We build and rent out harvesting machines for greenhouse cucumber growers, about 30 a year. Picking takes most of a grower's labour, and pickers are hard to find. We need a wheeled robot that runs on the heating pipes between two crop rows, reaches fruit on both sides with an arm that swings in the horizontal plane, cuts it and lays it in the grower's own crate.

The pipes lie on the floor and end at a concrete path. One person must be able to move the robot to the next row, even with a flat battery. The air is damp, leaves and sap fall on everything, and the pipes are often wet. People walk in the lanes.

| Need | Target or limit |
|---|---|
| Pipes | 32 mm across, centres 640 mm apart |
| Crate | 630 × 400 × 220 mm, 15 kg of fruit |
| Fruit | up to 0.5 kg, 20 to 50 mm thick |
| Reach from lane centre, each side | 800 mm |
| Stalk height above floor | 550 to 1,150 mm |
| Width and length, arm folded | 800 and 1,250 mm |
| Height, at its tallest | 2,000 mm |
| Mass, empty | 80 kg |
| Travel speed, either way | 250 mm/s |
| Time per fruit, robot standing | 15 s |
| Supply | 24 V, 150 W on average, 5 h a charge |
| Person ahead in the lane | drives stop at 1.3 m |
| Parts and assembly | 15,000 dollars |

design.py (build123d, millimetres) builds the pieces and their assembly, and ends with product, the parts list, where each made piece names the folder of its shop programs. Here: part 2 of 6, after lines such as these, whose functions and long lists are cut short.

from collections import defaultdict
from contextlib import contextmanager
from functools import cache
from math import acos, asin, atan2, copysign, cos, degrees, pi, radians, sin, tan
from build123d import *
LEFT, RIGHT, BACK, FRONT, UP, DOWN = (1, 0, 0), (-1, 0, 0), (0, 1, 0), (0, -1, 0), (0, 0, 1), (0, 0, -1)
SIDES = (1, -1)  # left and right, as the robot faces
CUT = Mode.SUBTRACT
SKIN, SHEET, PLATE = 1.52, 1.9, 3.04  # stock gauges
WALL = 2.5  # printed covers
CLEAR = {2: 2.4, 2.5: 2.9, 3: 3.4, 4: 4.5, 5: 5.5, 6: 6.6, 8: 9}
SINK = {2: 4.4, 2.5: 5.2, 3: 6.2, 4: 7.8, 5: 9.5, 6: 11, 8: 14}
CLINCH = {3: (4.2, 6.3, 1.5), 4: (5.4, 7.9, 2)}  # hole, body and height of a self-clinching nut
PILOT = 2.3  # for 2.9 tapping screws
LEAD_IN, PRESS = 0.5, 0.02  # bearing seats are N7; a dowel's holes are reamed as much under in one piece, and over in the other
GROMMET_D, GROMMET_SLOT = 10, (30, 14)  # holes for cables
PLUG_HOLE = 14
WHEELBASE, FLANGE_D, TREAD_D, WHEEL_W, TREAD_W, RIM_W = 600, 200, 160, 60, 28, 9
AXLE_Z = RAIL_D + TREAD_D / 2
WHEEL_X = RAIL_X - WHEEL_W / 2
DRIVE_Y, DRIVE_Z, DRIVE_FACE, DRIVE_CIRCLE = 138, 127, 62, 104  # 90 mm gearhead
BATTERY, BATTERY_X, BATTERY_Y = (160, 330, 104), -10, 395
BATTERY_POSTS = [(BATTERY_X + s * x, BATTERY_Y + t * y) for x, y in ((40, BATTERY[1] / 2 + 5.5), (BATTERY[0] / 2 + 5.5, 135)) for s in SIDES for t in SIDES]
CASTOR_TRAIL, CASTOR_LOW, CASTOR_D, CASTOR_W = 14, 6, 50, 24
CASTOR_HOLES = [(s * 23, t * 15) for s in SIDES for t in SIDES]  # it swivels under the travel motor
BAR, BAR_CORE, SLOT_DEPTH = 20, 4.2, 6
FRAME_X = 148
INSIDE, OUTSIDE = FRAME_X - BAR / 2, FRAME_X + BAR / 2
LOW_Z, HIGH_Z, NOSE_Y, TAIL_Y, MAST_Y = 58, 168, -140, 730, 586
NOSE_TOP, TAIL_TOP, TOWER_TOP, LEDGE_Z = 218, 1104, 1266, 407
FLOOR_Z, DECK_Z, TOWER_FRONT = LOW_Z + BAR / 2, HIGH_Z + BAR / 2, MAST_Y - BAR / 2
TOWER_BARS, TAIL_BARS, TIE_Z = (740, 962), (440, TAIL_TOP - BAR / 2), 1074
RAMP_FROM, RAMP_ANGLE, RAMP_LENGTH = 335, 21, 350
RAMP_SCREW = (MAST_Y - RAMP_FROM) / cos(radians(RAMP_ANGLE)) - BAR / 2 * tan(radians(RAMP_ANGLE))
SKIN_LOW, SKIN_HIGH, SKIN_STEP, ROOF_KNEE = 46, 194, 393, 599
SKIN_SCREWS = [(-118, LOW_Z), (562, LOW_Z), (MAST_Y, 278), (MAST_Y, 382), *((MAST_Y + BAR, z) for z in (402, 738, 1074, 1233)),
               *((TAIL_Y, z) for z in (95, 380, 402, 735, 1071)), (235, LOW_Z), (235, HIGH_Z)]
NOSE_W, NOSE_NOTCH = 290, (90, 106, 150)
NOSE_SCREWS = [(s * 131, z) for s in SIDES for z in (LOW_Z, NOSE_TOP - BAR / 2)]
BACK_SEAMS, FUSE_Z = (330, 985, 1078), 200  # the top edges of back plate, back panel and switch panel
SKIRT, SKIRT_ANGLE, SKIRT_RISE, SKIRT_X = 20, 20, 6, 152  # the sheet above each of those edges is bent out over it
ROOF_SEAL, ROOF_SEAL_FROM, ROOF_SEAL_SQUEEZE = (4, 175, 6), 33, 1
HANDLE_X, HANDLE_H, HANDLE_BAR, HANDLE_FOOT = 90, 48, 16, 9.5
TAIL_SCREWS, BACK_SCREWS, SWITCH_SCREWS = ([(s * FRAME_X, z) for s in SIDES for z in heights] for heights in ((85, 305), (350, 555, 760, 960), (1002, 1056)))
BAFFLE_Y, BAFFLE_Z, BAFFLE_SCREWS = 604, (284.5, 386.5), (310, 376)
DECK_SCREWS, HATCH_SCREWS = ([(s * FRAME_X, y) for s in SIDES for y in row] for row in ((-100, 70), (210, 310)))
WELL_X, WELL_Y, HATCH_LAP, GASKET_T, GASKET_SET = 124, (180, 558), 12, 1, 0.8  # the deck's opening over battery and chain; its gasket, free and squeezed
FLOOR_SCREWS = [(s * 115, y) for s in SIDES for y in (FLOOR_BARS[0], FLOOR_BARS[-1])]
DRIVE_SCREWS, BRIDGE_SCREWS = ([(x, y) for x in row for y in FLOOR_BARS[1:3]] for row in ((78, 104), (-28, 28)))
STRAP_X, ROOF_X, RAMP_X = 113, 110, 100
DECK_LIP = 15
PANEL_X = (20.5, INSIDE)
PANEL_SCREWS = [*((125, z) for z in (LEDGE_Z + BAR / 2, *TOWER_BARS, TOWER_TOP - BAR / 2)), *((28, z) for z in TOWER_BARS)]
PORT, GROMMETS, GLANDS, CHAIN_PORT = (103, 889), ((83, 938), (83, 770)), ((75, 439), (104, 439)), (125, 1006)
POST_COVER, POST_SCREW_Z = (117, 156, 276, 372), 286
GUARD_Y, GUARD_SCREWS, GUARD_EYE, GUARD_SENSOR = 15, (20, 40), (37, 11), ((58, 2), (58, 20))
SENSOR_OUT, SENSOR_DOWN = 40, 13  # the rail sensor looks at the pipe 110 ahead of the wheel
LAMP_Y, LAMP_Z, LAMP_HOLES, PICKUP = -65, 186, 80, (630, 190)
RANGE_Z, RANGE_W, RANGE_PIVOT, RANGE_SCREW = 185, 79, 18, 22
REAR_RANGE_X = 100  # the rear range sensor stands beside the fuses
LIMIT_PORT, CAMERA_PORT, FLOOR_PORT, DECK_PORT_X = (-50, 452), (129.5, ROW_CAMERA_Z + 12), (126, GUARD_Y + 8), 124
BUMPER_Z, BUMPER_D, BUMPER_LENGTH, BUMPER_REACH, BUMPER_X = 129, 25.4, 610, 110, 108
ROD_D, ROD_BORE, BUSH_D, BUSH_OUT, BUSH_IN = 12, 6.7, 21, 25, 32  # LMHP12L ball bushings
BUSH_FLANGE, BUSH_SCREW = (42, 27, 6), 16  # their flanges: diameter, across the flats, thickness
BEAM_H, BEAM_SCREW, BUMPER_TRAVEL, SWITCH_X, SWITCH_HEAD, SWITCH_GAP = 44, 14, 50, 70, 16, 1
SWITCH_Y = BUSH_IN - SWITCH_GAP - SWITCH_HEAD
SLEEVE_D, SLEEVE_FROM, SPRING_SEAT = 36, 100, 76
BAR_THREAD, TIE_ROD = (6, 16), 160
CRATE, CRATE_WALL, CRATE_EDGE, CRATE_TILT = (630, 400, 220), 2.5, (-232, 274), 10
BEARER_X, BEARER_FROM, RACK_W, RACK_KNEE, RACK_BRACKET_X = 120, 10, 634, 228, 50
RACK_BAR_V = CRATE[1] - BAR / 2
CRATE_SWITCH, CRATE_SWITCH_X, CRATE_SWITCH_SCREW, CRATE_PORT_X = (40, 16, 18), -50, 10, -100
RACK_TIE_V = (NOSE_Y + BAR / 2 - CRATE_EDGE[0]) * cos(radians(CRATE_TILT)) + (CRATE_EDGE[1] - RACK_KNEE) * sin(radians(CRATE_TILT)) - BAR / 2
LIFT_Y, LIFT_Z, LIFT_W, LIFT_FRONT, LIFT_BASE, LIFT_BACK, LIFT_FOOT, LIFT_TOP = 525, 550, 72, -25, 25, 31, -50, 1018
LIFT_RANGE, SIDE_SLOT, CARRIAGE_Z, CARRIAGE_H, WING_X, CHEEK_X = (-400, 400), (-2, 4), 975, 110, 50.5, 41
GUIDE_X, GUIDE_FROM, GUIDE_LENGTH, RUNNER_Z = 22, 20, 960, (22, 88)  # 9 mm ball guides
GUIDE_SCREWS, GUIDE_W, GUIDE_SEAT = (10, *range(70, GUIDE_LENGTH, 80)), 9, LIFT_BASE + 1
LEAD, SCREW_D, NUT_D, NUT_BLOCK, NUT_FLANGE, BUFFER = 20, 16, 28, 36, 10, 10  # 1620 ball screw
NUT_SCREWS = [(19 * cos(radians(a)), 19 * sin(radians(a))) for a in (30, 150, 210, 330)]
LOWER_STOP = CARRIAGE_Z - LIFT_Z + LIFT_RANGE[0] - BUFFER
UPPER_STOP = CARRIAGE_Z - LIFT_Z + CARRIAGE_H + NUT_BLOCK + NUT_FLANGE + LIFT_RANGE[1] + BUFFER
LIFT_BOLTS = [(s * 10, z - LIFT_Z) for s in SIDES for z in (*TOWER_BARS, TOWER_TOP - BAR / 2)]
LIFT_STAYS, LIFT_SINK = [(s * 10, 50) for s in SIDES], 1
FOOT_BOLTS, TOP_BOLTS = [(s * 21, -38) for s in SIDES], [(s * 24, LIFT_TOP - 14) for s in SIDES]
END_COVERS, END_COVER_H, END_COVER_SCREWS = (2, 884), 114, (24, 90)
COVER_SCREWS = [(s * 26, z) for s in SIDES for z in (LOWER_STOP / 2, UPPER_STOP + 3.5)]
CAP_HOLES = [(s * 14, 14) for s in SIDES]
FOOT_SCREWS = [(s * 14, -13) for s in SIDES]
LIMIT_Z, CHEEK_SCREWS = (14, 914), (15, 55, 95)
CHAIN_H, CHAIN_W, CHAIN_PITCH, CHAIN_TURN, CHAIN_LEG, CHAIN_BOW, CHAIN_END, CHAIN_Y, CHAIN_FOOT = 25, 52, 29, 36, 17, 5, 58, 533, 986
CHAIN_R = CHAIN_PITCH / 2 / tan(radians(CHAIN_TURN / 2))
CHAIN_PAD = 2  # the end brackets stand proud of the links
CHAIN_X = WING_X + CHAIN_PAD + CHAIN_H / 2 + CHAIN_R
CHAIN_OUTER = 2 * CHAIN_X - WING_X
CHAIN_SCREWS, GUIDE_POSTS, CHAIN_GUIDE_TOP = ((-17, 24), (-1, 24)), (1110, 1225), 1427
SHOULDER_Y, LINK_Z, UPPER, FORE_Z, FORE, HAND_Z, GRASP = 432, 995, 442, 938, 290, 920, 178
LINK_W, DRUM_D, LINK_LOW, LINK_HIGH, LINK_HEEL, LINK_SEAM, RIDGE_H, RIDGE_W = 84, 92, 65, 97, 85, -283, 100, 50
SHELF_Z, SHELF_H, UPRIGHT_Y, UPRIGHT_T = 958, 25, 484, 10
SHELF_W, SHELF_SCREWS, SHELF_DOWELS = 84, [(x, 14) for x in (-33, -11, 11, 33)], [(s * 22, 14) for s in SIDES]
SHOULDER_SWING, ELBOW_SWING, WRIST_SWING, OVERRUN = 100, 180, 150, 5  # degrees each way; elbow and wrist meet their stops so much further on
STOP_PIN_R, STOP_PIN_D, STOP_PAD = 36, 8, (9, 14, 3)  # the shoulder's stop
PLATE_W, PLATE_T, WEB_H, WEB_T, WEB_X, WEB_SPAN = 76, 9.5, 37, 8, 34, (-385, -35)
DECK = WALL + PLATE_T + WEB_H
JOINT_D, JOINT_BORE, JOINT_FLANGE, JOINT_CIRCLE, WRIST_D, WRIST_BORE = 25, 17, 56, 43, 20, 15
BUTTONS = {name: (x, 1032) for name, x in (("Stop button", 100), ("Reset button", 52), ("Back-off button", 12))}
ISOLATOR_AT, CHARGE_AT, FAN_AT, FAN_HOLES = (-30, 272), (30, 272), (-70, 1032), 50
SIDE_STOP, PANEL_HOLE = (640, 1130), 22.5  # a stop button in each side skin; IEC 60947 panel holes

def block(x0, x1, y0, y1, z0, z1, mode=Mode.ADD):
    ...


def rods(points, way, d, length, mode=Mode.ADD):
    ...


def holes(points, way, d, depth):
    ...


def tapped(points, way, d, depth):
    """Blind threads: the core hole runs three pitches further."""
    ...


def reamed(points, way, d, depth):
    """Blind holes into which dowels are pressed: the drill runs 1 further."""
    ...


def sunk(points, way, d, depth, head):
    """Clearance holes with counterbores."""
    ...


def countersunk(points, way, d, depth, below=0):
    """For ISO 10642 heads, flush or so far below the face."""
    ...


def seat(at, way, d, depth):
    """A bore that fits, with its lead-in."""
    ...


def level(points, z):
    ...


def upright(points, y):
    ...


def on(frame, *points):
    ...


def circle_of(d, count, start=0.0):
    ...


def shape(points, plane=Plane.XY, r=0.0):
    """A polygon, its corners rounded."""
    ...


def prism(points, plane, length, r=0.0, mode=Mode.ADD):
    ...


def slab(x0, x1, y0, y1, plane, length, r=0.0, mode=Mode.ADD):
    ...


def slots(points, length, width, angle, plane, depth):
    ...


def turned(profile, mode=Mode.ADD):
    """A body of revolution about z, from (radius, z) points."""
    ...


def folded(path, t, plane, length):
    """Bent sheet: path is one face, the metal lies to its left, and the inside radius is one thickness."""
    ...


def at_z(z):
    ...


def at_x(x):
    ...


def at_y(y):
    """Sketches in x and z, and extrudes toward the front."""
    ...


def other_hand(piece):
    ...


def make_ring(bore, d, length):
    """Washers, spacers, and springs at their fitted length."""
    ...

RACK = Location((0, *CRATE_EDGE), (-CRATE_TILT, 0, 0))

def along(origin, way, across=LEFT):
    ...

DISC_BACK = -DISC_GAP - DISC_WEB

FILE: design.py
def make_castor_wheel():
    with BuildPart() as part:
        rods([(-CASTOR_W / 2, 0, 0)], LEFT, CASTOR_D, CASTOR_W)
        fillet(part.edges().filter_by(GeomType.CIRCLE), 4)
        rods([(-CASTOR_W / 2 - 0.8, 0, 0)], LEFT, 12, CASTOR_W + 1.6)
        holes([(-CASTOR_W, 0, 0)], LEFT, 6.1, 2 * CASTOR_W)
    return part.part


def make_battery():
    """Its two plugs stand on the rear face."""
    w, length, h = BATTERY
    with BuildPart() as part:
        slab(-w / 2, w / 2, -length / 2, length / 2, Plane.XY, h)
        fillet(part.edges().group_by(Axis.Z)[-1] + part.edges().filter_by(Axis.Z), 5)
        for (x, _), half in ((ISOLATOR_AT, 18), (CHARGE_AT, 12)):
            block(x - BATTERY_X - half, x - BATTERY_X + half, length / 2, length / 2 + 14, h - 28, h - 12)
    return part.part


def make_battery_strap():
    """It straddles the chain too, so that it lifts straight out."""
    x, h = STRAP_X - 12, BATTERY[2]
    with BuildPart() as part:
        folded([(-STRAP_X - 8, 0), (-x, 0), (-x, h), (x, h), (x, 0), (STRAP_X + 8, 0)], SKIN, at_y(25), 50)
        holes([(s * STRAP_X, 0, 0) for s in SIDES], UP, CLEAR[5], SKIN)
    return part.part


# ---------------------------------------------------------------- skins and panels

REAR = TAIL_Y + BAR / 2


def make_side_skin():
    """One for both sides, drawn flat: x runs back along the robot and y up."""
    front, ramp_top = NOSE_Y + BAR / 2, DECK_Z + SKIN + (TOWER_FRONT - RAMP_FROM) * tan(radians(RAMP_ANGLE))
    ramp_foot = TOWER_FRONT - (ramp_top - SKIN_HIGH) / tan(radians(RAMP_ANGLE))
    with BuildPart() as part:
        prism([(front, SKIN_LOW), (REAR + SKIN, SKIN_LOW), (REAR + SKIN, TAIL_TOP + 2.5), (ROOF_KNEE + 0.5, TOWER_TOP + SKIN), (TOWER_FRONT + BAR, TOWER_TOP + SKIN), (TOWER_FRONT + BAR, SKIN_STEP),
               (TOWER_FRONT, SKIN_STEP), (TOWER_FRONT, ramp_top), (ramp_foot, SKIN_HIGH), (front, SKIN_HIGH)], Plane.XY, SKIN, 1)
        slots([(y, AXLE_Z - 50) for y in (0, WHEELBASE)], 122, 22, 90, Plane.XY, SKIN)
        slab(134, 170, 182, SKIN_HIGH + 5, Plane.XY, SKIN, 2, CUT)  # for the rack bar
        holes(level([*SKIN_SCREWS, *((GUARD_Y + y, LOW_Z) for y in GUARD_SCREWS)], 0), UP, CLEAR[4], SKIN)
        holes([(LAMP_Y + t * LAMP_HOLES / 2, LAMP_Z, 0) for t in SIDES], UP, CLEAR[3], SKIN)
        holes([(LAMP_Y, LAMP_Z, 0)], UP, 6.6, SKIN)
        holes([(*PICKUP, 0)], UP, 12.5, SKIN)
        holes([(*SIDE_STOP, 0)], UP, PANEL_HOLE, SKIN)
    return part.part


def make_nose_plate():
    with BuildPart() as part:
        slab(-NOSE_W / 2, NOSE_W / 2, LOW_Z - BAR / 2, NOSE_TOP, Plane.XY, SKIN, 1)
        for s in SIDES:
            slab(s * NOSE_NOTCH[0], s * NOSE_W, *NOSE_NOTCH[1:], Plane.XY, SKIN, 4, CUT)
        holes(level([*NOSE_SCREWS, *((s * RANGE_SCREW, RANGE_Z) for s in SIDES)], 0), UP, CLEAR[4], SKIN)
        holes([(0, RANGE_Z, 0)], UP, GROMMET_D, SKIN)
    return part.part


def make_floor():
    with BuildPart() as part:
        slab(1 - INSIDE, INSIDE - 1, NOSE_Y + BAR / 2 + 1, REAR - 1, Plane.XY, SKIN, 3)
        holes(level([*FLOOR_SCREWS, *BATTERY_POSTS, *((x, DRIVE_Y + y) for x, y in CASTOR_HOLES)], 0), UP, CLEAR[4], SKIN)
        holes(level([*DRIVE_SCREWS, *BRIDGE_SCREWS, *((s * STRAP_X, BATTERY_Y) for s in SIDES)], 0), UP, CLEAR[5], SKIN)
        slots([(x, 640) for x in range(-90, 91, 20)], 50, 5, 90, Plane.XY, SKIN)  # cooling air comes in here
        holes([(*FLOOR_PORT, 0)], UP, GROMMET_D, SKIN)
    return part.part


RAMP = Plane((0, 0, 0), x_dir=LEFT, z_dir=(0, -sin(radians(RAMP_ANGLE)), cos(radians(RAMP_ANGLE))))
RAMP_SCREWS = [RAMP.from_local_coords((s * RAMP_X, RAMP_SCREW, 0)) for s in SIDES]
TENSION_PORTS = [(x, y) for x, y in DRIVE_SCREWS if y < WELL_Y[0]]
CRATE_LEAD = (RACK * Pos(CRATE_SWITCH_X - CRATE_SWITCH[0] / 2, RACK_BAR_V - BAR / 2 - CRATE_SWITCH[1] / 2, -BAR / 2)).position


def up_ramp(y):
    return (y - RAMP_FROM) / cos(radians(RAMP_ANGLE))


def well():
    """The opening through which the battery is changed, and the chain is oiled and tensioned."""
    slab(-WELL_X, WELL_X, WELL_Y[0] - RAMP_FROM, 20, Plane.XY, 15, 8, CUT)
    slab(-WELL_X, WELL_X, 0, up_ramp(WELL_Y[1]), RAMP, 5, 8, CUT)


def hatch_holes():
    holes([(x, y - RAMP_FROM, 0) for x, y in HATCH_SCREWS], UP, CLEAR[4], 5)
    holes(RAMP_SCREWS, RAMP.z_dir, CLEAR[4], 5)


def make_deck():
    """Its origin lies at the foot of the ramp, which runs on between the masts; its front lip keeps fingers and leaves from the drive."""
    front, top = NOSE_Y + BAR / 2 + 1 - RAMP_FROM, RAMP.from_local_coords((0, RAMP_LENGTH, 0))
    with BuildPart() as part:
        folded([(front, DECK_LIP), (front, 0), (0, 0), (top.Y, top.Z)], SKIN, at_x(0.3 - OUTSIDE), 2 * OUTSIDE - 0.6)
        for s in SIDES:
            slab(s * (INSIDE - 1), s * (OUTSIDE + 5), up_ramp(TOWER_FRONT - 0.5), RAMP_LENGTH + 5, RAMP, SKIN, 2, CUT)
        well()
        hatch_holes()
        holes([*((x, y - RAMP_FROM, 0) for x, y in DECK_SCREWS), *((s * FRAME_X, RACK_FOOT_Y - RAMP_FROM, 0) for s in SIDES)], UP, CLEAR[4], SKIN)
        holes([(x, y - RAMP_FROM, 0) for x, y in TENSION_PORTS], UP, PLUG_HOLE, SKIN)  # over the motor bracket's front screws
        holes([*((s * DECK_PORT_X, LAMP_Y - RAMP_FROM, 0) for s in SIDES), (CRATE_PORT_X, CRATE_LEAD.Y - RAMP_FROM, 0)], UP, GROMMET_D, SKIN)
    return part.part


def hatch_sheet(above, t):
    """A sheet over the deck's opening, so far above the deck's underside; it is notched for the rack's feet and the post covers."""
    front, top = WELL_Y[0] - HATCH_LAP - RAMP_FROM, RAMP.from_local_coords((0, RAMP_SCREW + 9, above))
    folded([(front, above), (-above * tan(radians(RAMP_ANGLE / 2)), above), (top.Y, top.Z)], t, at_x(0.3 - OUTSIDE), 2 * OUTSIDE - 0.6)
    for s in SIDES:
        slab(s * (WELL_X + HATCH_LAP), s * (OUTSIDE + 5), front - 5, RACK_FOOT_Y + 12 - RAMP_FROM, Plane.XY, 5, 2, CUT)
        slab(s * (POST_COVER[0] - 2), s * (OUTSIDE + 5), up_ramp(TOWER_FRONT - 4), RAMP_LENGTH, RAMP, 5, 2, CUT)
    hatch_holes()


def make_hatch():
    """With the crate off, its six screws open the battery, the chain and its tensioning screws; its origin is the deck's."""
    with BuildPart() as part:
        hatch_sheet(SKIN + GASKET_SET, SKIN)
    return part.part


def make_hatch_gasket():
    with BuildPart() as part:
        hatch_sheet(SKIN, GASKET_T)
        well()
    return part.part


def skirt(seam):
    """The foot of a rear sheet, which laps over the sheet below and drips clear of it: its bend and its edge, as (out, height)."""
    return [(k * sin(radians(SKIRT_ANGLE)), seam + SKIRT_RISE - k * cos(radians(SKIRT_ANGLE))) for k in (0, SKIRT)]


def skirt_ends(seam, plane):
    """A skirt ends over the tail posts, which back its seam from there on; the plane lies in the sheet."""
    for s in SIDES:
        slab(s * SKIRT_X, s * (OUTSIDE + 5), seam - SKIRT, seam + SKIRT_RISE + 3, plane.offset(-10), 20, 1, CUT)


# The underside of the roof's slope: y runs down it from the knee
ROOF_RUN = Vector(0, REAR - ROOF_KNEE, TAIL_TOP + 2 - TOWER_TOP)
ROOF_SLOPE = Plane((0, ROOF_KNEE - TOWER_FRONT, 0), x_dir=LEFT, z_dir=Vector(LEFT).cross(ROOF_RUN))
ANTENNA = Location(ROOF_SLOPE) * Pos(0, ROOF_RUN.length / 2, 0)


def make_roof():
    """Its origin lies on the top bar's front edge."""
    rear, seam = REAR - TOWER_FRONT, BACK_SEAMS[2] - TOWER_TOP
    with BuildPart() as part:
        folded([(0, 0), (ROOF_KNEE - TOWER_FRONT, 0), (rear, ROOF_RUN.Z), *((rear + out, z) for out, z in skirt(seam))], SKIN, at_x(0.3 - OUTSIDE), 2 * OUTSIDE - 0.6)
        skirt_ends(seam, at_y(rear))
        holes([(s * ROOF_X, BAR / 2, 0) for s in SIDES], UP, CLEAR[4], SKIN)
        holes([(s * ROOF_X, rear, TAIL_BARS[1] - TOWER_TOP) for s in SIDES], BACK, CLEAR[4], SKIN)
        holes([(s * HANDLE_X, rear, TAIL_BARS[1] - TOWER_TOP) for s in SIDES], BACK, CLEAR[5], SKIN)
        holes([ANTENNA.position], ROOF_SLOPE.z_dir, 12.5, SKIN)
    return part.part


def make_roof_seal():
    """A foam strip under each sloping edge of the roof."""
    w, length, t = ROOF_SEAL
    with BuildPart() as part:
        slab(-w / 2, w / 2, 0, length, at_z(-t), t)
    return part.part


def make_antenna():
    """A sealed dome on a hollow stud."""
    with BuildPart() as part:
        turned([(0, -12), (6, -12), (6, 0), (24, 0), (24, 6), (18, 50), (0, 50)])
        fillet(part.edges().group_by(Axis.Z)[-1], 8)
    return part.part


def make_handle():
    """By it the robot is pushed and steered."""
    x, half = HANDLE_X, HANDLE_BAR / 2
    with BuildPart() as part:
        slab(-x - half, x + half, -HANDLE_H, HANDLE_H, at_y(half), HANDLE_BAR, 22)
        slab(half - x, x - half, 12 - HANDLE_H, HANDLE_H - 12, at_y(half), HANDLE_BAR, 10, CUT)
        fillet(part.edges().filter_by(Plane.XZ), 4)
        split(bisect_by=Plane.XY)
        holes([(s * x, 0, 0) for s in SIDES], UP, CLEAR[5], HANDLE_FOOT)
        holes([(s * x, 0, HANDLE_FOOT) for s in SIDES], UP, SINK[5], HANDLE_H)
    return part.part


FUSES_AT = [(x, FUSE_Z) for x, _ in (ISOLATOR_AT, CHARGE_AT)]


def make_back_plate():
    """It stays on, with the bumper, the rear range sensor, the battery's two fuses, the isolator and the charge socket."""
    with BuildPart() as part:
        slab(0.3 - OUTSIDE, OUTSIDE - 0.3, LOW_Z - BAR / 2, BACK_SEAMS[0], Plane.XY, SKIN, 1)
        holes(level(TAIL_SCREWS, 0), UP, CLEAR[4], SKIN)
        holes([(s * BUMPER_X, BUMPER_Z, 0) for s in SIDES], UP, SLEEVE_D, SKIN)
        holes(level([*FUSES_AT, ISOLATOR_AT, CHARGE_AT], 0), UP, PANEL_HOLE, SKIN)
        holes([(REAR_RANGE_X + s * RANGE_SCREW, RANGE_Z, 0) for s in SIDES], UP, CLEAR[4], SKIN)
        holes([(REAR_RANGE_X, RANGE_Z, 0)], UP, GROMMET_D, SKIN)
    return part.part


def make_baffle():
    """At the back of the recess over the ramp, it keeps hands, leaves and spray out of the tower."""
    with BuildPart() as part:
        folded([(INSIDE, TOWER_FRONT + 2), (INSIDE, BAFFLE_Y), (-INSIDE, BAFFLE_Y), (-INSIDE, TOWER_FRONT + 2)], SKIN, at_z(BAFFLE_Z[0]), BAFFLE_Z[1] - BAFFLE_Z[0])
        holes([(-INSIDE, MAST_Y, z) for z in BAFFLE_SCREWS], LEFT, CLEAR[4], 2 * INSIDE)
    return part.part


def lapped_panel(seam, top):
    """A rear panel with its skirt; its outer face lies on z = 0."""
    folded([(top, SKIN), *((z, SKIN - out) for out, z in skirt(seam))], SKIN, at_x(0.3 - OUTSIDE), 2 * OUTSIDE - 0.6)
    skirt_ends(seam, Plane.XY)


def make_back_panel():
    """Nothing is wired to it: it slips down from under the switch panel's skirt, and opens all the electrics."""
    with BuildPart() as part:
        lapped_panel(*BACK_SEAMS[:2])
        holes(level(BACK_SCREWS, 0), UP, CLEAR[4], SKIN)
    return part.part


def make_switch_panel():
    """It stays on, with the buttons and the fan."""
    with BuildPart() as part:
        lapped_panel(*BACK_SEAMS[1:])
        holes(level(SWITCH_SCREWS, 0), UP, CLEAR[4], SKIN)
        holes(level(BUTTONS.values(), 0), UP, PANEL_HOLE, SKIN)
        holes([(FAN_AT[0] + s * FAN_HOLES / 2, FAN_AT[1] + t * FAN_HOLES / 2, 0) for s in SIDES for t in SIDES], UP, CLEAR[4], SKIN)
        for k in range(-3, 4):
            slots([(FAN_AT[0], FAN_AT[1] + 7 * k)], 54 - 2.5 * k * k, 4, 0, Plane.XY, SKIN)
    return part.part


def make_tower_panel(s):
    with BuildPart() as part:
        slab(s * PANEL_X[0], s * PANEL_X[1], LEDGE_Z + 1, TOWER_TOP, Plane.XY, SKIN, 1)
        holes([(s * x, z, 0) for x, z in PANEL_SCREWS], UP, CLEAR[4], SKIN)
        if s > 0:
            holes([(*PORT, 0)], UP, 50, SKIN)
            holes(level(GROMMETS, 0), UP, PLUG_HOLE, SKIN)
            holes(level(GLANDS, 0), UP, 12.5, SKIN)
            slots([CHAIN_PORT], *GROMMET_SLOT, 90, Plane.XY, SKIN)
            holes([(*CAMERA_PORT, 0)], UP, GROMMET_D, SKIN)
        else:
            slots([LIMIT_PORT], *GROMMET_SLOT, 0, Plane.XY, SKIN)
    return part.part


def make_post_cover():
    """Its origin lies at its screw."""
    x0, x1, z0, z1 = POST_COVER
    with BuildPart() as part:
        slab(x0 - FRAME_X, x1 - FRAME_X, z0 - POST_SCREW_Z, z1 - POST_SCREW_Z, Plane.XY, SKIN, 1)
        holes([(0, 0, 0)], UP, CLEAR[4], SKIN)
    return part.part


def make_rail_guard():
    """It sweeps leaves from before the hub and carries the rail-end sensor; its origin lies on the skin, at the frame's underside."""
    with BuildPart() as part:
        folded([(0, 50), (0, 0), (90, 0)], SHEET, at_z(-26), 81)
        with BuildSketch(at_y(51)):
            with BuildLine():
                Polyline((56, -26), (56, -27), (-1, -27), (-1, 0), (10, 0))
                RadiusArc((10, 0), (56, -26), -70)
            make_face()
        extrude(amount=52, dir=FRONT, mode=CUT)
        holes([(0, y, BAR / 2) for y in GUARD_SCREWS], LEFT, CLEAR[4], SHEET)
        holes(upright(GUARD_SENSOR, 0), BACK, CLEAR[3], SHEET)
        holes(upright([GUARD_EYE], 0), BACK, 11, SHEET)
    return part.part


# The rail sensor's place behind the guard: y runs along its beam, and z out of its mounting face
SENSOR_HOLES = [(s * 12.5, 0) for s in SIDES]
SENSOR = Pos(GUARD_EYE[0], SHEET / 2, GUARD_EYE[1]) * Rot(0, 0, 180 + SENSOR_OUT) * Rot(-SENSOR_DOWN, 0, 0) * Rot(0, 90, 0) * Pos(0, -22, -5.5)


def make_rail_sensor():
    """A photoelectric switch that looks along y, its origin between its two holes."""
    with BuildPart() as part:
        slab(-18, 18, -10, 10, Plane.XY, 11, 2)
        holes([(0, 10, 5.5)], FRONT, 7, 0.5)
        holes(level(SENSOR_HOLES, 0), UP, 3, 11)
    return part.part


def make_sensor_holder():
    """It aims the rail sensor through the guard's eye."""
    cheek, (x, low), (_, high) = Plane(SENSOR), *GUARD_SENSOR
    with BuildPart() as part:
        slab(-18, 18, -10, 36, cheek.offset(-4), 4, 2)
        block(0, 90, -40, SHEET, -30, 60, CUT)
        slab(x - 12, x + 5, low - 5, high + 5, at_y(SHEET + 9), 9, 2)
        slab(-20, 20, -12, 40, cheek, 12, mode=CUT)
        holes(on(SENSOR, *level(SENSOR_HOLES, 0)), -cheek.z_dir, CLEAR[3], 4)
        holes(upright(GUARD_SENSOR, SHEET), BACK, PILOT, 9)
    return part.part


def make_side_lamp():
    with BuildPart() as part:
        prism([(-60, 0), (60, 0), (52, 22), (-52, 22)], at_z(-5), 10, 3)
        rods([(0, 21, 0)], BACK, 9, 3)
        rods([(0, 0, 0)], FRONT, 6.4, 3)  # cable bush
        holes([(s * LAMP_HOLES / 2, 0, 0) for s in SIDES], BACK, 3, 8)
    return part.part


def make_pickup():
    """A threaded inductive sensor, set 1 from the disc; its origin lies in the skin's outer face."""
    reach = WHEEL_X + DISC_BACK - 1 - OUTSIDE - SKIN
    with BuildPart() as part:
        turned([(0, -14), (6, -14), (6, 12), (5.2, 12), (5.2, reach), (0, reach)])
    return part.part


def make_range_bracket():
    x = RANGE_W / 2 + SHEET
    with BuildPart() as part:
        folded([(x, -RANGE_PIVOT - 11), (x, 0), (-x, 0), (-x, -RANGE_PIVOT - 11)], SHEET, at_z(-12), 24)
        fillet(part.edges().filter_by(Axis.X).group_by(Axis.Y)[0], 10)
        holes([(-x, -RANGE_PIVOT, 0)], LEFT, CLEAR[6], 2 * x)
        holes([(s * RANGE_SCREW, 0, 0) for s in SIDES], FRONT, CLEAR[4], SHEET)
        holes([(0, 0, 0)], FRONT, GROMMET_D, SHEET)
    return part.part


def make_range_sensor():
    """It tilts on two side screws; its origin lies between them."""
    with BuildPart() as part:
        slab(-RANGE_W / 2, RANGE_W / 2, -26, 12, at_z(-23.5), 47, 1.5)
        slab(-14, 28, -18, 4, at_y(-23), 4, 3, CUT)
        holes([(6, -23, -7)], BACK, 14, 2)
        holes([(4, -26, 13)], BACK, 12, 2)
        for s in SIDES:
            holes([(s * RANGE_W / 2, 0, 0)], (-s, 0, 0), 6, 12)
    return part.part


def make_camera_bracket():
    """On the left mast; its origin lies on the slot, in the mast's face."""
    with BuildPart() as part:
        folded([(9, 0), (-9.5, 0), (-9.5, -32)], SKIN, at_z(-33), 66)
        holes([(0, 0, s * 24) for s in SIDES], FRONT, CLEAR[4], SKIN)
        holes([(-9.5, -20, 12 + s * 10) for s in SIDES], LEFT, CLEAR[3], SKIN)
    return part.part


def make_row_camera():
    """Its origin lies in its mounting face."""
    with BuildPart() as part:
        slab(-11, 11, -18, 18, Plane.XY, 18, 3)
        rods([(0, 0, 9)], RIGHT, 14, 17)
        holes([(-17, 0, 9)], LEFT, 9, 1.5)
        holes([(0, s * 10, 0) for s in SIDES], UP, 3, 7)
    return part.part


# ---------------------------------------------------------------- bumpers: y runs inward from the beam's outer face

BUSH_SCREWS = [(s * BUMPER_X, t * BUSH_SCREW) for s in SIDES for t in SIDES]

def make_bumper_beam():
    with BuildPart() as part:
        slab(-INSIDE, INSIDE, -BEAM_H / 2, BEAM_H / 2, Plane.XY, BAR)
        slots([(s * 47, -2) for s in SIDES], 86, 24, 0, Plane.XY, BAR)
        for s in SIDES:
            seat((s * BUMPER_X, 0, 0), UP, BUSH_D + PRESS, BAR)
            tapped([(s * INSIDE, t * BEAM_SCREW, BAR / 2) for t in SIDES], (-s, 0, 0), 5, 14)
        tapped([(s * SWITCH_X, BEAM_H / 2, BAR - SWITCH_Y) for s in SIDES], FRONT, 3, 8)
        tapped(level(BUSH_SCREWS, 0), UP, 4, 12)
    return part.part


SLEEVE_BORE, ROD_END = 26, SPRING_SEAT + 1
SLEEVE_PROFILE = [(CLEAR[6] / 2, -SLEEVE_FROM), (SLEEVE_D / 2 - 1, -SLEEVE_FROM), (SLEEVE_D / 2, 1 - SLEEVE_FROM), (SLEEVE_D / 2, -BUMPER_TRAVEL - 3), (SLEEVE_D / 2 - 3, -BUMPER_TRAVEL),
                  (SLEEVE_BORE / 2, -BUMPER_TRAVEL), (SLEEVE_BORE / 2, -SPRING_SEAT), (ROD_D / 2 + 0.1, -SPRING_SEAT), (ROD_D / 2 + 0.1, -ROD_END), (CLEAR[6] / 2, -ROD_END)]
SPRING = dict(wire=1.5, outer=25, active_coils=9, free_length=106, fitted_length=SPRING_SEAT)


def make_bumper_bush():
    """Its balls let the arms run, wherever the bar is hit. Its flange lies on the beam's inner face, and takes the yoke's blow. The balls are left off."""
    d, flats, t = BUSH_FLANGE
    with BuildPart() as part:
        with BuildSketch(at_z(BAR)):
            Circle(d / 2)
            Rectangle(flats, d + 1, mode=Mode.INTERSECT)
            Circle(BUSH_D / 2 - 1, mode=CUT)
        extrude(amount=t)
        sunk([(0, s * BUSH_SCREW, BAR + t) for s in SIDES], DOWN, 4, t, 4)
        turned([(ROD_D / 2 + 0.01, -BUSH_OUT), (BUSH_D / 2 - LEAD_IN, -BUSH_OUT), (BUSH_D / 2, LEAD_IN - BUSH_OUT), (BUSH_D / 2, BUSH_IN - LEAD_IN), (BUSH_D / 2 - LEAD_IN, BUSH_IN), (ROD_D / 2 + 0.01, BUSH_IN)])
    return part.part


def make_bumper_arm():
    """A hardened tube. A tie rod and its nut draw yoke, arm and sleeve onto the bar, once the bushes have lined the arms up."""
    with BuildPart() as part:
        turned([(ROD_BORE / 2, -ROD_END), (ROD_D / 2 - 0.01, -ROD_END), (ROD_D / 2 - 0.01, BUSH_IN), (ROD_BORE / 2, BUSH_IN)])
    return part.part


def make_bumper_sleeve():
    """It seats the spring and shields it, and ends the stroke on the beam."""
    with BuildPart() as part:
        turned(SLEEVE_PROFILE)
    return part.part


def make_bumper_spring():
    return make_ring(SPRING["outer"] - 2 * SPRING["wire"], SPRING["outer"], SPRING["fitted_length"])


def make_bumper_bar():
    """Its origin lies in its middle."""
    flat = BUMPER_REACH - SLEEVE_FROM
    with BuildPart() as part:
        rods([(0, 0, -BUMPER_LENGTH / 2)], UP, BUMPER_D, BUMPER_LENGTH)
        for s in SIDES:
            block(flat, BUMPER_D, -BUMPER_D, BUMPER_D, s * BUMPER_X - SLEEVE_D / 2 - 0.5, s * BUMPER_X + SLEEVE_D / 2 + 0.5, CUT)
        tapped([(flat, 0, s * BUMPER_X) for s in SIDES], RIGHT, *BAR_THREAD)
    return part.part


def make_bumper_yoke():
    """It ties the arms, stops them on their bushes, and its ears, 1 before the switches' heads, leave them when the bar is pushed in by 2."""
    with BuildPart() as part:
        half = [(BUMPER_X + 12, -12), (BUMPER_X + 12, 12), (SWITCH_X + 8, 12), (SWITCH_X + 8, 35), (SWITCH_X - 8, 35), (SWITCH_X - 8, 12)]
        prism([*half, *((-x, y) for x, y in half[::-1])], Plane.XY, PLATE, 3)
        holes([(s * BUMPER_X, 0, 0) for s in SIDES], UP, CLEAR[6], PLATE)
    return part.part


# ---------------------------------------------------------------- crate and rack

RACK_FOOT_Y, FLARE, FLARE_ANGLE = 186, 18, 30
RACK_SLOT = (RACK * Pos(0, CRATE[1], -BAR / 2)).position


def make_crate():
    w, length, h = CRATE
    with BuildPart() as part:
        block(-w / 2, w / 2, 0, length, 0, h)
        slab(CRATE_WALL - w / 2, w / 2 - CRATE_WALL, CRATE_WALL, length - CRATE_WALL, at_z(CRATE_WALL), h, 4, CUT)  # open at the top
    return part.part


def make_crate_stop(s):
    """A corner for the crate, whose flared top leads it in; its origin lies on the rack bar's end."""
    with BuildPart() as part:
        folded([(-45, BAR / 2 + 0.3), (0, BAR / 2 + 0.3), (0, -60)], SHEET, at_z(-11), 68)
        block(-50, 0, 0, BAR, -12, BAR / 2 + 1, CUT)
        block(0, 5, BAR / 2 - SHEET - 2, BAR, -12, BAR / 2 + 1, CUT)
        block(-8, 5, -61, BAR, 37, 60, CUT)
        folded([(FLARE * sin(radians(FLARE_ANGLE)), 41 + FLARE * cos(radians(FLARE_ANGLE))), (0, 41), (0, 30)], SHEET, at_y(4), 64)
        holes([(0, 0, 0)], LEFT, CLEAR[5], SHEET)
    return part.part if s > 0 else other_hand(part.part)


def make_crate_switch():
    """The crate's weight holds its plunger in, as drawn."""
    w, t, h = CRATE_SWITCH
    with BuildPart() as part:
        slab(-w / 2, w / 2, BAR / 2 - 3 - h, BAR / 2 - 3, at_y(0), t, 2)
        rods([(0, -t / 2, BAR / 2)], DOWN, 7, 3)
        fillet(part.edges().group_by(Axis.Z)[-1], 1.5)
        holes([(s * CRATE_SWITCH_SCREW, 0, 0) for s in SIDES], FRONT, CLEAR[4], t)
    return part.part


def rack_bracket_holes():
    """Heights of the two rows of screws, from the knee, each along its own leg."""
    tie = (RACK * Pos(0, RACK_TIE_V + BAR / 2, -BAR / 2)).position
    return NOSE_TOP - BAR / 2 - RACK_KNEE, (tie.Z - RACK_KNEE) / cos(radians(CRATE_TILT))


def make_rack_bracket():
    """Its origin lies at its knee."""
    lean, (low, high) = Vector(0, sin(radians(CRATE_TILT)), cos(radians(CRATE_TILT))), rack_bracket_holes()
    with BuildPart() as part:
        folded([(lean.Y * (high + 8), lean.Z * (high + 8)), (0, 0), (0, low - 8)], PLATE, at_x(-28), 56)
        holes([(s * 16, 0, low) for s in SIDES], BACK, CLEAR[4], PLATE)
        holes([Vector(s * 16, 0, 0) + lean * high for s in SIDES], (0, lean.Z, -lean.Y), CLEAR[4], PLATE)
    return part.part


def make_rack_foot():
    """Its origin lies on the deck, under its screw."""
    way = Vector(0, cos(radians(CRATE_TILT)), -sin(radians(CRATE_TILT)))
    mouth, rise = RACK_SLOT - Vector(0, RACK_FOOT_Y, DECK_Z + SKIN), Vector(0, -way.Z, way.Y)
    foot, crown = mouth - rise * (mouth.Z / rise.Z), mouth + rise * 8
    outer = [crown + way * 7.5, foot + way * 7.5 + rise * 7.3]
    with BuildPart() as part:
        prism([(foot.Y, 0), (9, 0), (9, 6), (outer[1].Y, 6), (outer[0].Y, outer[0].Z), (crown.Y, crown.Z)], at_x(-9), 18)
        holes([(0, 0, 0)], UP, CLEAR[4], 6)
        holes([mouth], way, CLEAR[4], 9)
    return part.part


# ---------------------------------------------------------------- lift

CHANNEL = LIFT_W / 2 - 3
LIFT_HALF = [(LIFT_W / 2, LIFT_BACK), (LIFT_W / 2, SIDE_SLOT[1]), (CHANNEL, SIDE_SLOT[1]), (CHANNEL, LIFT_BASE)]
LIFT_SECTION = [*LIFT_HALF, *((-x, y) for x, y in LIFT_HALF[::-1])]
GUIDE_HOLES = [(s * GUIDE_X, GUIDE_FROM + z) for s in SIDES for z in GUIDE_SCREWS]
LIMIT_Y = GUIDE_SEAT - 4.5  # the carriage passes the limit switches' flanks at 1.5, in the last 5 of its stroke
BLOCK_X, BLOCK_FRONT = CHANNEL - 0.2, LIFT_FRONT + SKIN
RETAINER_SCREWS, MOTOR_PLATE_SCREWS = [(s * 19, t * 16) for s in SIDES for t in SIDES], [(s * 27, t * 12) for s in SIDES for t in SIDES]
LIFT_MOTOR_HOLES = [(s * 25, t * 25) for s in SIDES for t in SIDES]
MOTOR_PLATE_T, SCREW_END = 6, UPPER_STOP + 7.8


def make_lift_body():
    """The rails' seats are milled in one set-up, each with a shoulder that its rail is pushed against."""
    shoulder = GUIDE_X - GUIDE_W / 2
    with BuildPart() as part:
        prism(LIFT_SECTION, at_z(LIFT_FOOT), LIFT_TOP - LIFT_FOOT)
        for s in SIDES:
            slab(s * shoulder, s * (shoulder + 13), GUIDE_FROM - 5, GUIDE_FROM + GUIDE_LENGTH + 5, at_y(GUIDE_SEAT), GUIDE_SEAT - LIFT_BASE, 4.5, CUT)
        holes(upright(GUIDE_HOLES, LIFT_BASE), BACK, 3, 6)
        holes(upright(FOOT_BOLTS + TOP_BOLTS, LIFT_BASE), BACK, 5, 6)
        countersunk(upright(LIFT_BOLTS + LIFT_STAYS, LIFT_BASE), BACK, 5, 6, LIFT_SINK)
        holes([(-LIFT_W / 2, LIMIT_Y, z) for z in LIMIT_Z], LEFT, 3, 3)
    return part.part


def make_guide_rail():
    """Its origin lies in its back, at its lower end."""
    with BuildPart() as part:
        half = [(4.5, 0), (4.5, -3.6), (3.8, -4.4), (4.5, -5.2), (4.5, -6.5)]
        prism([*half, *((-x, y) for x, y in half[::-1])], Plane.XY, GUIDE_LENGTH)
        for d, depth in ((3.5, 6.5), (6, 3.5)):
            holes([(0, -6.5, z) for z in range(10, GUIDE_LENGTH, 20)], BACK, d, depth)
    return part.part


RUNNER_HOLES = [(s * 7.5, t * 8) for s in SIDES for t in SIDES]


def make_guide_runner():
    with BuildPart() as part:
        block(-10, 10, -10, -2, -20, 20)
        half = [(4.55, 0), (4.55, -3.62), (3.87, -4.4), (4.55, -5.18), (4.55, -6.55)]
        prism([*half, *((-x, y) for x, y in half[::-1])], at_z(-20), 40, mode=CUT)
        holes(upright(RUNNER_HOLES, -10), BACK, 3, 4)
    return part.part


def make_ball_screw():
    """Its grooves are left off."""
    with BuildPart() as part:
        turned([(0, -35), (5, -35), (5, -24), (6, -24), (6, 0), (SCREW_D / 2, 0), (SCREW_D / 2, UPPER_STOP), (5, UPPER_STOP), (5, SCREW_END), (0, SCREW_END)])
        holes([(0, 0, SCREW_END)], DOWN, 6, 12)
        block(-6, -4.5, -5, 5, -35, -25, CUT)
    return part.part


def make_ball_nut():
    """Its origin lies under its flange."""
    with BuildPart() as part:
        turned([(SCREW_D / 2 + 0.05, -34), (NUT_D / 2 - 0.02, -34), (NUT_D / 2 - 0.02, 0), (24, 0), (24, NUT_FLANGE), (SCREW_D / 2 + 0.05, NUT_FLANGE)])
        for s in SIDES:
            block(-25, 25, s * 18, s * 25, 0, NUT_FLANGE, CUT)
        holes(level(NUT_SCREWS, 0), UP, CLEAR[5], NUT_FLANGE)
    return part.part


def make_coupling():
    with BuildPart() as part:
        turned([(5, 0), (12.5, 0), (12.5, 9), (10.5, 9), (10.5, 14), (12.5, 14), (12.5, 23), (5, 23)])
        holes([(0, 0, 4.5), (0, 0, 18.5)], RIGHT, 4, 13)
    return part.part


def make_lift_motor():
    """Motor, brake and encoder; the origin lies in the mounting face."""
    with BuildPart() as part:
        slab(-30, 30, -30, 30, at_z(-118), 118, 3)
        for x, y in LIFT_MOTOR_HOLES:
            block(x * 0.82, x * 1.3, y * 0.82, y * 1.3, -118, -7, CUT)
        rods([(0, 0, 0)], UP, 36, 1.5)
        block(30, 44, -14, 14, -114, -84)
        holes([(0, 0, 1.5)], DOWN, 10.1, 13.5)
        holes(level(LIFT_MOTOR_HOLES, 0), DOWN, CLEAR[4], 7)
    return part.part


def make_foot_block():
    """It holds the screw's fixed bearings and houses the coupling."""
    with BuildPart() as part:
        block(-BLOCK_X, BLOCK_X, LIFT_FRONT, LIFT_BASE, LIFT_FOOT, 0)
        holes([(0, 0, LIFT_FOOT)], UP, 30, -LIFT_FOOT - 19)
        holes([(0, 0, 0)], DOWN, 24, 19)
        seat((0, 0, 0), DOWN, 28 - PRESS, 16)
        sunk(upright(FOOT_BOLTS, LIFT_FRONT), BACK, 5, LIFT_BASE - LIFT_FRONT, 10)
        tapped(level(RETAINER_SCREWS, 0), DOWN, 4, 11)
        tapped(upright(FOOT_SCREWS, LIFT_FRONT), BACK, 3, 6)  # spare fixing holes, shut by their screws
        tapped(level(MOTOR_PLATE_SCREWS, LIFT_FOOT), UP, 3, 8)
        holes([(-BLOCK_X, 0, z) for z in (-43.5, -29.5)], LEFT, 6.6, 20)  # to the coupling's set screws
    return part.part


def make_motor_plate():
    with BuildPart() as part:
        slab(-31, 31, -30.5, 30.5, Plane.XY, MOTOR_PLATE_T, 2)
        seat((0, 0, 0), UP, 36.05, MOTOR_PLATE_T)
        holes(level(LIFT_MOTOR_HOLES, 0), UP, 4, MOTOR_PLATE_T)
        sunk(level(MOTOR_PLATE_SCREWS, 0), UP, 3, MOTOR_PLATE_T, 3.2)
    return part.part


def make_bearing_retainer():
    """It clamps the outer rings, and carries the cover's foot and the lower buffers."""
    with BuildPart() as part:
        block(1 - BLOCK_X, BLOCK_X - 1, BLOCK_FRONT, LIFT_BASE - 0.5, 0, LOWER_STOP)  # clear of the limit switch's screw
        holes([(0, 0, 0)], UP, 23, LOWER_STOP)
        sunk(level(RETAINER_SCREWS, LOWER_STOP), DOWN, 4, LOWER_STOP, 8)
        holes([(s * 22, 7, 0) for s in SIDES], UP, 4, LOWER_STOP)
        tapped(upright(COVER_SCREWS[::2], BLOCK_FRONT), BACK, 3, 8)
    return part.part


def make_top_block():
    """It holds the screw's floating bearing and closes the lift; its origin lies in its underside."""
    high = LIFT_TOP - UPPER_STOP
    with BuildPart() as part:
        block(-BLOCK_X, BLOCK_X, BLOCK_FRONT, LIFT_BASE, 0, high)
        seat((0, 0, 0), UP, 26.02, 15)
        sunk([(x, BLOCK_FRONT, z - UPPER_STOP) for x, z in TOP_BOLTS], BACK, 5, LIFT_BASE - BLOCK_FRONT, 8.5)
        tapped([(s * 17.5, 0, 0) for s in SIDES], UP, 4, 8)
        tapped(level(CAP_HOLES, high), DOWN, 3, 7)
        tapped([(x, BLOCK_FRONT, z - UPPER_STOP) for x, z in COVER_SCREWS[1::2]], BACK, 3, 8)
    return part.part


def make_lift_cap():
    """It keeps drips out of the lift."""
    with BuildPart() as part:
        slab(-LIFT_W / 2 - 1, LIFT_W / 2 + 1, LIFT_FRONT - 2, LIFT_BACK + 1, Plane.XY, SHEET, 3)
        holes(level(CAP_HOLES, 0), UP, CLEAR[3], SHEET)
    return part.part


def make_lift_cover():
    """The carriage's wings pass between its edges and the body."""
    with BuildPart() as part:
        folded([(-LIFT_W / 2, SIDE_SLOT[0]), (-LIFT_W / 2, LIFT_FRONT), (LIFT_W / 2, LIFT_FRONT), (LIFT_W / 2, SIDE_SLOT[0])], SKIN, at_z(0.3), LIFT_TOP - 0.3)
        holes(upright(COVER_SCREWS, LIFT_FRONT), BACK, CLEAR[3], SKIN)
        holes(upright(TOP_BOLTS, LIFT_FRONT), BACK, 9, SKIN)
        holes([(-LIFT_W / 2, -12, z + up) for z in END_COVERS for up in END_COVER_SCREWS], LEFT, CLINCH[3][0], LIFT_W)
    return part.part


def make_end_cover():
    with BuildPart() as part:
        slab(-LIFT_W / 2 - 2, LIFT_W / 2 + 2, LIFT_FRONT - 5, -4, Plane.XY, END_COVER_H, 1)
        block(-LIFT_W / 2, LIFT_W / 2, LIFT_FRONT - 0.2, 0, 0, END_COVER_H, CUT)
        for z in (0, END_COVER_H):
            block(-31, 31, LIFT_FRONT - 2.5, LIFT_FRONT, z - 10, z + 10, CUT)  # over the cover's screws
        slots([(s * 27, z) for s in SIDES for z in END_COVER_SCREWS], 26, 3, 90, at_y(LIFT_FRONT - 3.5), 2)
        holes([(-LIFT_W, -12, z) for z in END_COVER_SCREWS], LEFT, CLEAR[3], 2 * LIFT_W)
    return part.part


WING_FRONT, WING_BACK, CARRIAGE_SINK = SIDE_SLOT[0] + 0.5, GUIDE_SEAT - 10, 4.5
CHEEK_MID = (CHEEK_X + WING_X) / 2
CHEEK_FRONT = UPRIGHT_Y + UPRIGHT_T - LIFT_Y
CARRIAGE_HOLES = [(s * GUIDE_X + x, z + up) for s in SIDES for z in RUNNER_Z for x, up in RUNNER_HOLES]
CHAIN_HOLES = [(CHAIN_Y - LIFT_Y + y, CHAIN_FOOT + z - CARRIAGE_Z) for y, z in CHAIN_SCREWS]


def make_carriage():
    """Its origin lies on the screw, in its underside."""
    half = [(10, 9), (10, WING_FRONT), (WING_X, WING_FRONT), (WING_X, WING_BACK), (LIFT_W / 2 + 2, WING_BACK), (LIFT_W / 2 + 2, SIDE_SLOT[1] - 0.5), (CHANNEL - 0.6, SIDE_SLOT[1] - 0.5), (CHANNEL - 0.6, WING_BACK)]
    with BuildPart() as part:
        prism([*half, *((-x, y) for x, y in half[::-1])], Plane.XY, CARRIAGE_H)
        sunk(upright(CARRIAGE_HOLES, WING_FRONT), BACK, 3, WING_BACK - WING_FRONT, CARRIAGE_SINK)
        holes([(s * CHEEK_MID, WING_FRONT, z) for s in SIDES for z in CHEEK_SCREWS], BACK, 4, WING_BACK - WING_FRONT)
        tapped([(s * 22, 4, CARRIAGE_H) for s in SIDES], DOWN, 4, 11)
        tapped([(WING_X, *CHAIN_HOLES[1])], RIGHT, 4, 8)
    return part.part


def make_nut_bracket():
    with BuildPart() as part:
        slab(-31, 31, -20, 17.5, Plane.XY, NUT_BLOCK, 3)
        seat((0, 0, NUT_BLOCK), DOWN, NUT_D, NUT_BLOCK)
        tapped(level(NUT_SCREWS, NUT_BLOCK), DOWN, 5, 12)
        sunk([(s * 22, 4, NUT_BLOCK) for s in SIDES], DOWN, 4, NUT_BLOCK, 15)
    return part.part


def make_cheek():
    """It reaches round the lift's cover; its origin lies in its underside."""
    with BuildPart() as part:
        block(CHEEK_X - CHEEK_MID, WING_X - CHEEK_MID, CHEEK_FRONT, WING_FRONT, 0, CARRIAGE_H)
        holes([(0, CHEEK_FRONT, z) for z in CHEEK_SCREWS], BACK, CLEAR[4], WING_FRONT - CHEEK_FRONT)
        holes([(-5, *CHAIN_HOLES[0])], LEFT, 4, 10)
    return part.part


UPRIGHT_STEP, UPRIGHT_SINK, SHELF_SINK = (39, 3), 7, 6.5


def make_upright():
    """Its origin lies in its front face, at the shelf's underside; its edges are set back from the link's swing."""
    rise = CARRIAGE_Z - SHELF_Z
    with BuildPart() as part:
        prism([(-SHELF_W / 2, 0), (SHELF_W / 2, 0), (WING_X, rise), (WING_X, rise + CARRIAGE_H), (-WING_X, rise + CARRIAGE_H), (-WING_X, rise)], at_y(UPRIGHT_T), UPRIGHT_T, 3)
        slab(-30, 30, 40, 112, at_y(UPRIGHT_T), 6, 7, CUT)
        for s in SIDES:
            block(s * UPRIGHT_STEP[0], s * WING_X, 0, UPRIGHT_STEP[1], 0, rise + CARRIAGE_H, CUT)
        sunk([(s * CHEEK_MID, 0, rise + z) for s in SIDES for z in CHEEK_SCREWS], BACK, 4, UPRIGHT_T, UPRIGHT_SINK)
        sunk(upright(SHELF_SCREWS, UPRIGHT_T), FRONT, 6, UPRIGHT_T, SHELF_SINK)
        holes(upright(SHELF_DOWELS, 0), BACK, 6 + PRESS, UPRIGHT_T)
    return part.part


JOINT_SCREWS, JOINT_DOWEL, JOINT_SINK = circle_of(JOINT_CIRCLE, 4, 45), (-JOINT_CIRCLE / 2, 0), 6.5
EAR_Y = STOP_PIN_D / 2 + STOP_PAD[2] - STOP_PIN_R * cos(radians(SHOULDER_SWING))


def joint_seat(top):
    """For a joint shaft's flange: a pilot, a dowel, and four screws from below."""
    holes([(0, 0, 0)], UP, JOINT_BORE, top)
    seat((0, 0, top), DOWN, 24, 4.5)
    sunk(level(JOINT_SCREWS, 0), UP, 5, top, JOINT_SINK)
    reamed([(*JOINT_DOWEL, top)], DOWN, 4, 6)


def make_shelf():
    """The shoulder stands on it, and stops on the pads at its two ears; its origin lies on that joint, in its underside."""
    back = UPRIGHT_Y - SHOULDER_Y
    with BuildPart() as part:
        with BuildSketch() as sketch:
            Circle(30)
            with Locations((0, EAR_Y)):
                Rectangle(SHELF_W, back - EAR_Y, align=(Align.CENTER, Align.MIN))
            fillet(sketch.vertices().filter_by(lambda v: abs(v.X) < 30 and abs(v.Y - EAR_Y) < 0.1), 4.5)
        extrude(amount=SHELF_H)
        joint_seat(SHELF_H)
        block(0, 36, -JOINT_BORE / 2, JOINT_BORE / 2, 0, 12, CUT)  # cable way
        tapped(upright(SHELF_SCREWS, back), FRONT, 6, 15)
        reamed(upright(SHELF_DOWELS, back), FRONT, 6, 8)
    return part.part


def make_stop_pad():
    with BuildPart() as part:
        slab(-STOP_PAD[0] / 2, STOP_PAD[0] / 2, -STOP_PAD[1] / 2, STOP_PAD[1] / 2, Plane.XY, STOP_PAD[2], 1)
    return part.part


def make_chain_link(length, eye=True, pin=True):
    """It runs along x from its eyes to its pins, and bends toward y. With one of the two left off, it is an end bracket."""
    r, side, mid = CHAIN_H / 2, CHAIN_W / 2, length / 2
    with BuildPart() as part:
        slab(7.5 * eye, length - 7.5 * pin, -r, r, at_z(side - 4), 4)
        holes([(x, 0, 0) for x in (0, length) if (pin if x else eye)], UP, CHAIN_H + 0.4, side)
        for x, z, there in ((0, side - 1.9, eye), (length, side - 3.9, pin)):
            if there:
                rods([(x, 0, z)], UP, CHAIN_H, 1.9)
                block(x, mid, -r, r, z, z + 1.9)
        if eye:
            holes([(0, 0, 0)], UP, 6.1, side)
        if pin:
            rods([(length, 0, side - 2)], UP, 6, 1.7)
        if eye and pin:
            for s in SIDES:
                block(mid - 9, mid + 9, s * (r - 2.5), s * r, 0, side - 4)
        else:
            block(14 * eye, length - 14 * pin, -r - CHAIN_PAD, 3 - r, 0, side - 4)
        if not eye:
            slab(6, 36, -6, r + 2, Plane.XY, side, 3, CUT)
        mirror(about=Plane.XY)
        if not (eye and pin):
            holes([(length - z if eye else z, 0, -y) for y, z in CHAIN_SCREWS], FRONT, CLEAR[4], CHAIN_H)
    return part.part


def chain_bend(k, rolled=0):
    """The angle at a pin, when the lift has rolled the bow on by so many links."""
    return CHAIN_TURN * (0 <= k - CHAIN_LEG - rolled < CHAIN_BOW)


def chain_places():
    """From the fixed bracket, over the bow, to the moving one."""
    places = [along((CHAIN_X + CHAIN_R, CHAIN_Y, CHAIN_FOOT), FRONT, UP)]
    for k in range(2 * CHAIN_LEG + CHAIN_BOW):
        places.append(places[-1] * Pos(CHAIN_PITCH if k else CHAIN_END, 0, 0) * Rot(0, 0, chain_bend(k)))
    return places


CHAIN_ANCHOR, *CHAIN_LINKS, CHAIN_TAIL = chain_places()
CHAIN_BODIES = [f"chain {k + 1}" for k in range(len(CHAIN_LINKS))]
CHAIN_PLAY = (0, 29)  # two pins in the legs take up the ripple of the rolling bow
GUIDE_GAP = 12
GUIDE_FACE = TOWER_FRONT - GUIDE_GAP - PLATE


def make_chain_guide():
    """It backs the chain's fixed leg and holds its end; the origin lies at its inside corner, at the chain's foot."""
    with BuildPart() as part:
        folded([(-32, 0), (0, 0), (0, -CHAIN_W)], PLATE, Plane.XY, CHAIN_GUIDE_TOP - CHAIN_FOOT)
        block(-PLATE - 0.1, 5, -CHAIN_W - 1, 5, CHAIN_END - 15, CHAIN_GUIDE_TOP, CUT)
        slots([(-PLATE - 2.1, CHAIN_END - 15)], 8, 4, 90, at_y(PLATE), PLATE)
        holes([(0, CHAIN_Y + y - GUIDE_FACE, z) for y, z in CHAIN_SCREWS], LEFT, CLINCH[4][0], PLATE)
        countersunk([(FRAME_X - CHAIN_OUTER, 0, z - CHAIN_FOOT) for z in GUIDE_POSTS], BACK, 4, PLATE)
    return part.part


# ---------------------------------------------------------------- arm covers


def link_plan(inset, z=0.0):
    with BuildSketch(at_z(z)) as sketch:
        with Locations((0, -UPPER / 2)):
            SlotCenterToCenter(UPPER, LINK_W - 2 * inset, rotation=90)
        with Locations((0, -UPPER)):
            Circle(DRUM_D / 2 - inset)
    return sketch.sketch


def hump(rows, r):
    """A ridge or bulge through two rows (z, half width, y from, y to), its far edge rounded."""
    with BuildPart(mode=Mode.PRIVATE) as part:
        loft([shape([(-w, a), (w, a), (w, b), (-w, b)], at_z(z), r + 3) for z, w, a, b in rows], ruled=True)
        fillet(part.edges().group_by(Axis.Z)[-1 if rows[1][0] > rows[0][0] else 0], r)
    return part.part


@cache
def link_body(w):
    """The upper link's outside, or with w its room: a deep box for the motors, a low nose, and a ridge for the cables."""
    with BuildPart(mode=Mode.PRIVATE) as deep:
        prism([(LINK_SEAM + w, -w), (LINK_SEAM + w, 68 - w / 3), (-259 + w / 2, LINK_HIGH - w), (-66 - w / 5, LINK_HIGH - w), (-35 - w / 5, LINK_HEEL - w), (LINK_W, LINK_HEEL - w), (LINK_W, -w)], at_x(-LINK_W), 2 * LINK_W)
        extrude(link_plan(w, -w), amount=LINK_HIGH + 10, mode=Mode.INTERSECT)
        fillet([e for e in deep.edges() if e.bounding_box().min.Z > LINK_HEEL - 5 and (e.geom_type != GeomType.LINE or e.bounding_box().size.X < 1)], 6 - w)
    with BuildPart(mode=Mode.PRIVATE) as part:
        extrude(link_plan(w, -w), amount=LINK_LOW)
        fillet(part.edges().group_by(Axis.Z)[-1], 4 - w)
        add(deep.part)
        add(hump([(LINK_LOW - 8, RIDGE_W / 2 + 0.5 - w, -UPPER - 41 + 1.5 * w, -240), (RIDGE_H - w, RIDGE_W / 2 - 2 - w, -UPPER + 6 + w / 2, -252 - w)], 6 - w))
    return part.part


def screw_wells(points, floor, top):
    """Wells for M3 screws, cut into posts that stand on a plate."""
    holes(level(points, floor), UP, CLEAR[3], 4)
    holes(level(points, floor + 3), UP, 6.4, top)


def link_cover(y0, y1, posts):
    with BuildPart() as part:
        rods(level(posts, DECK + PLATE_T), UP, 9.5, LINK_HIGH)
        add(link_body(WALL / 2), mode=Mode.INTERSECT)
        add(link_body(0) - link_body(WALL))
        block(-LINK_W, LINK_W, y0, y1, -1, RIDGE_H + 1, Mode.INTERSECT)
        screw_wells(posts, DECK + PLATE_T, LINK_HIGH)
    return part.part
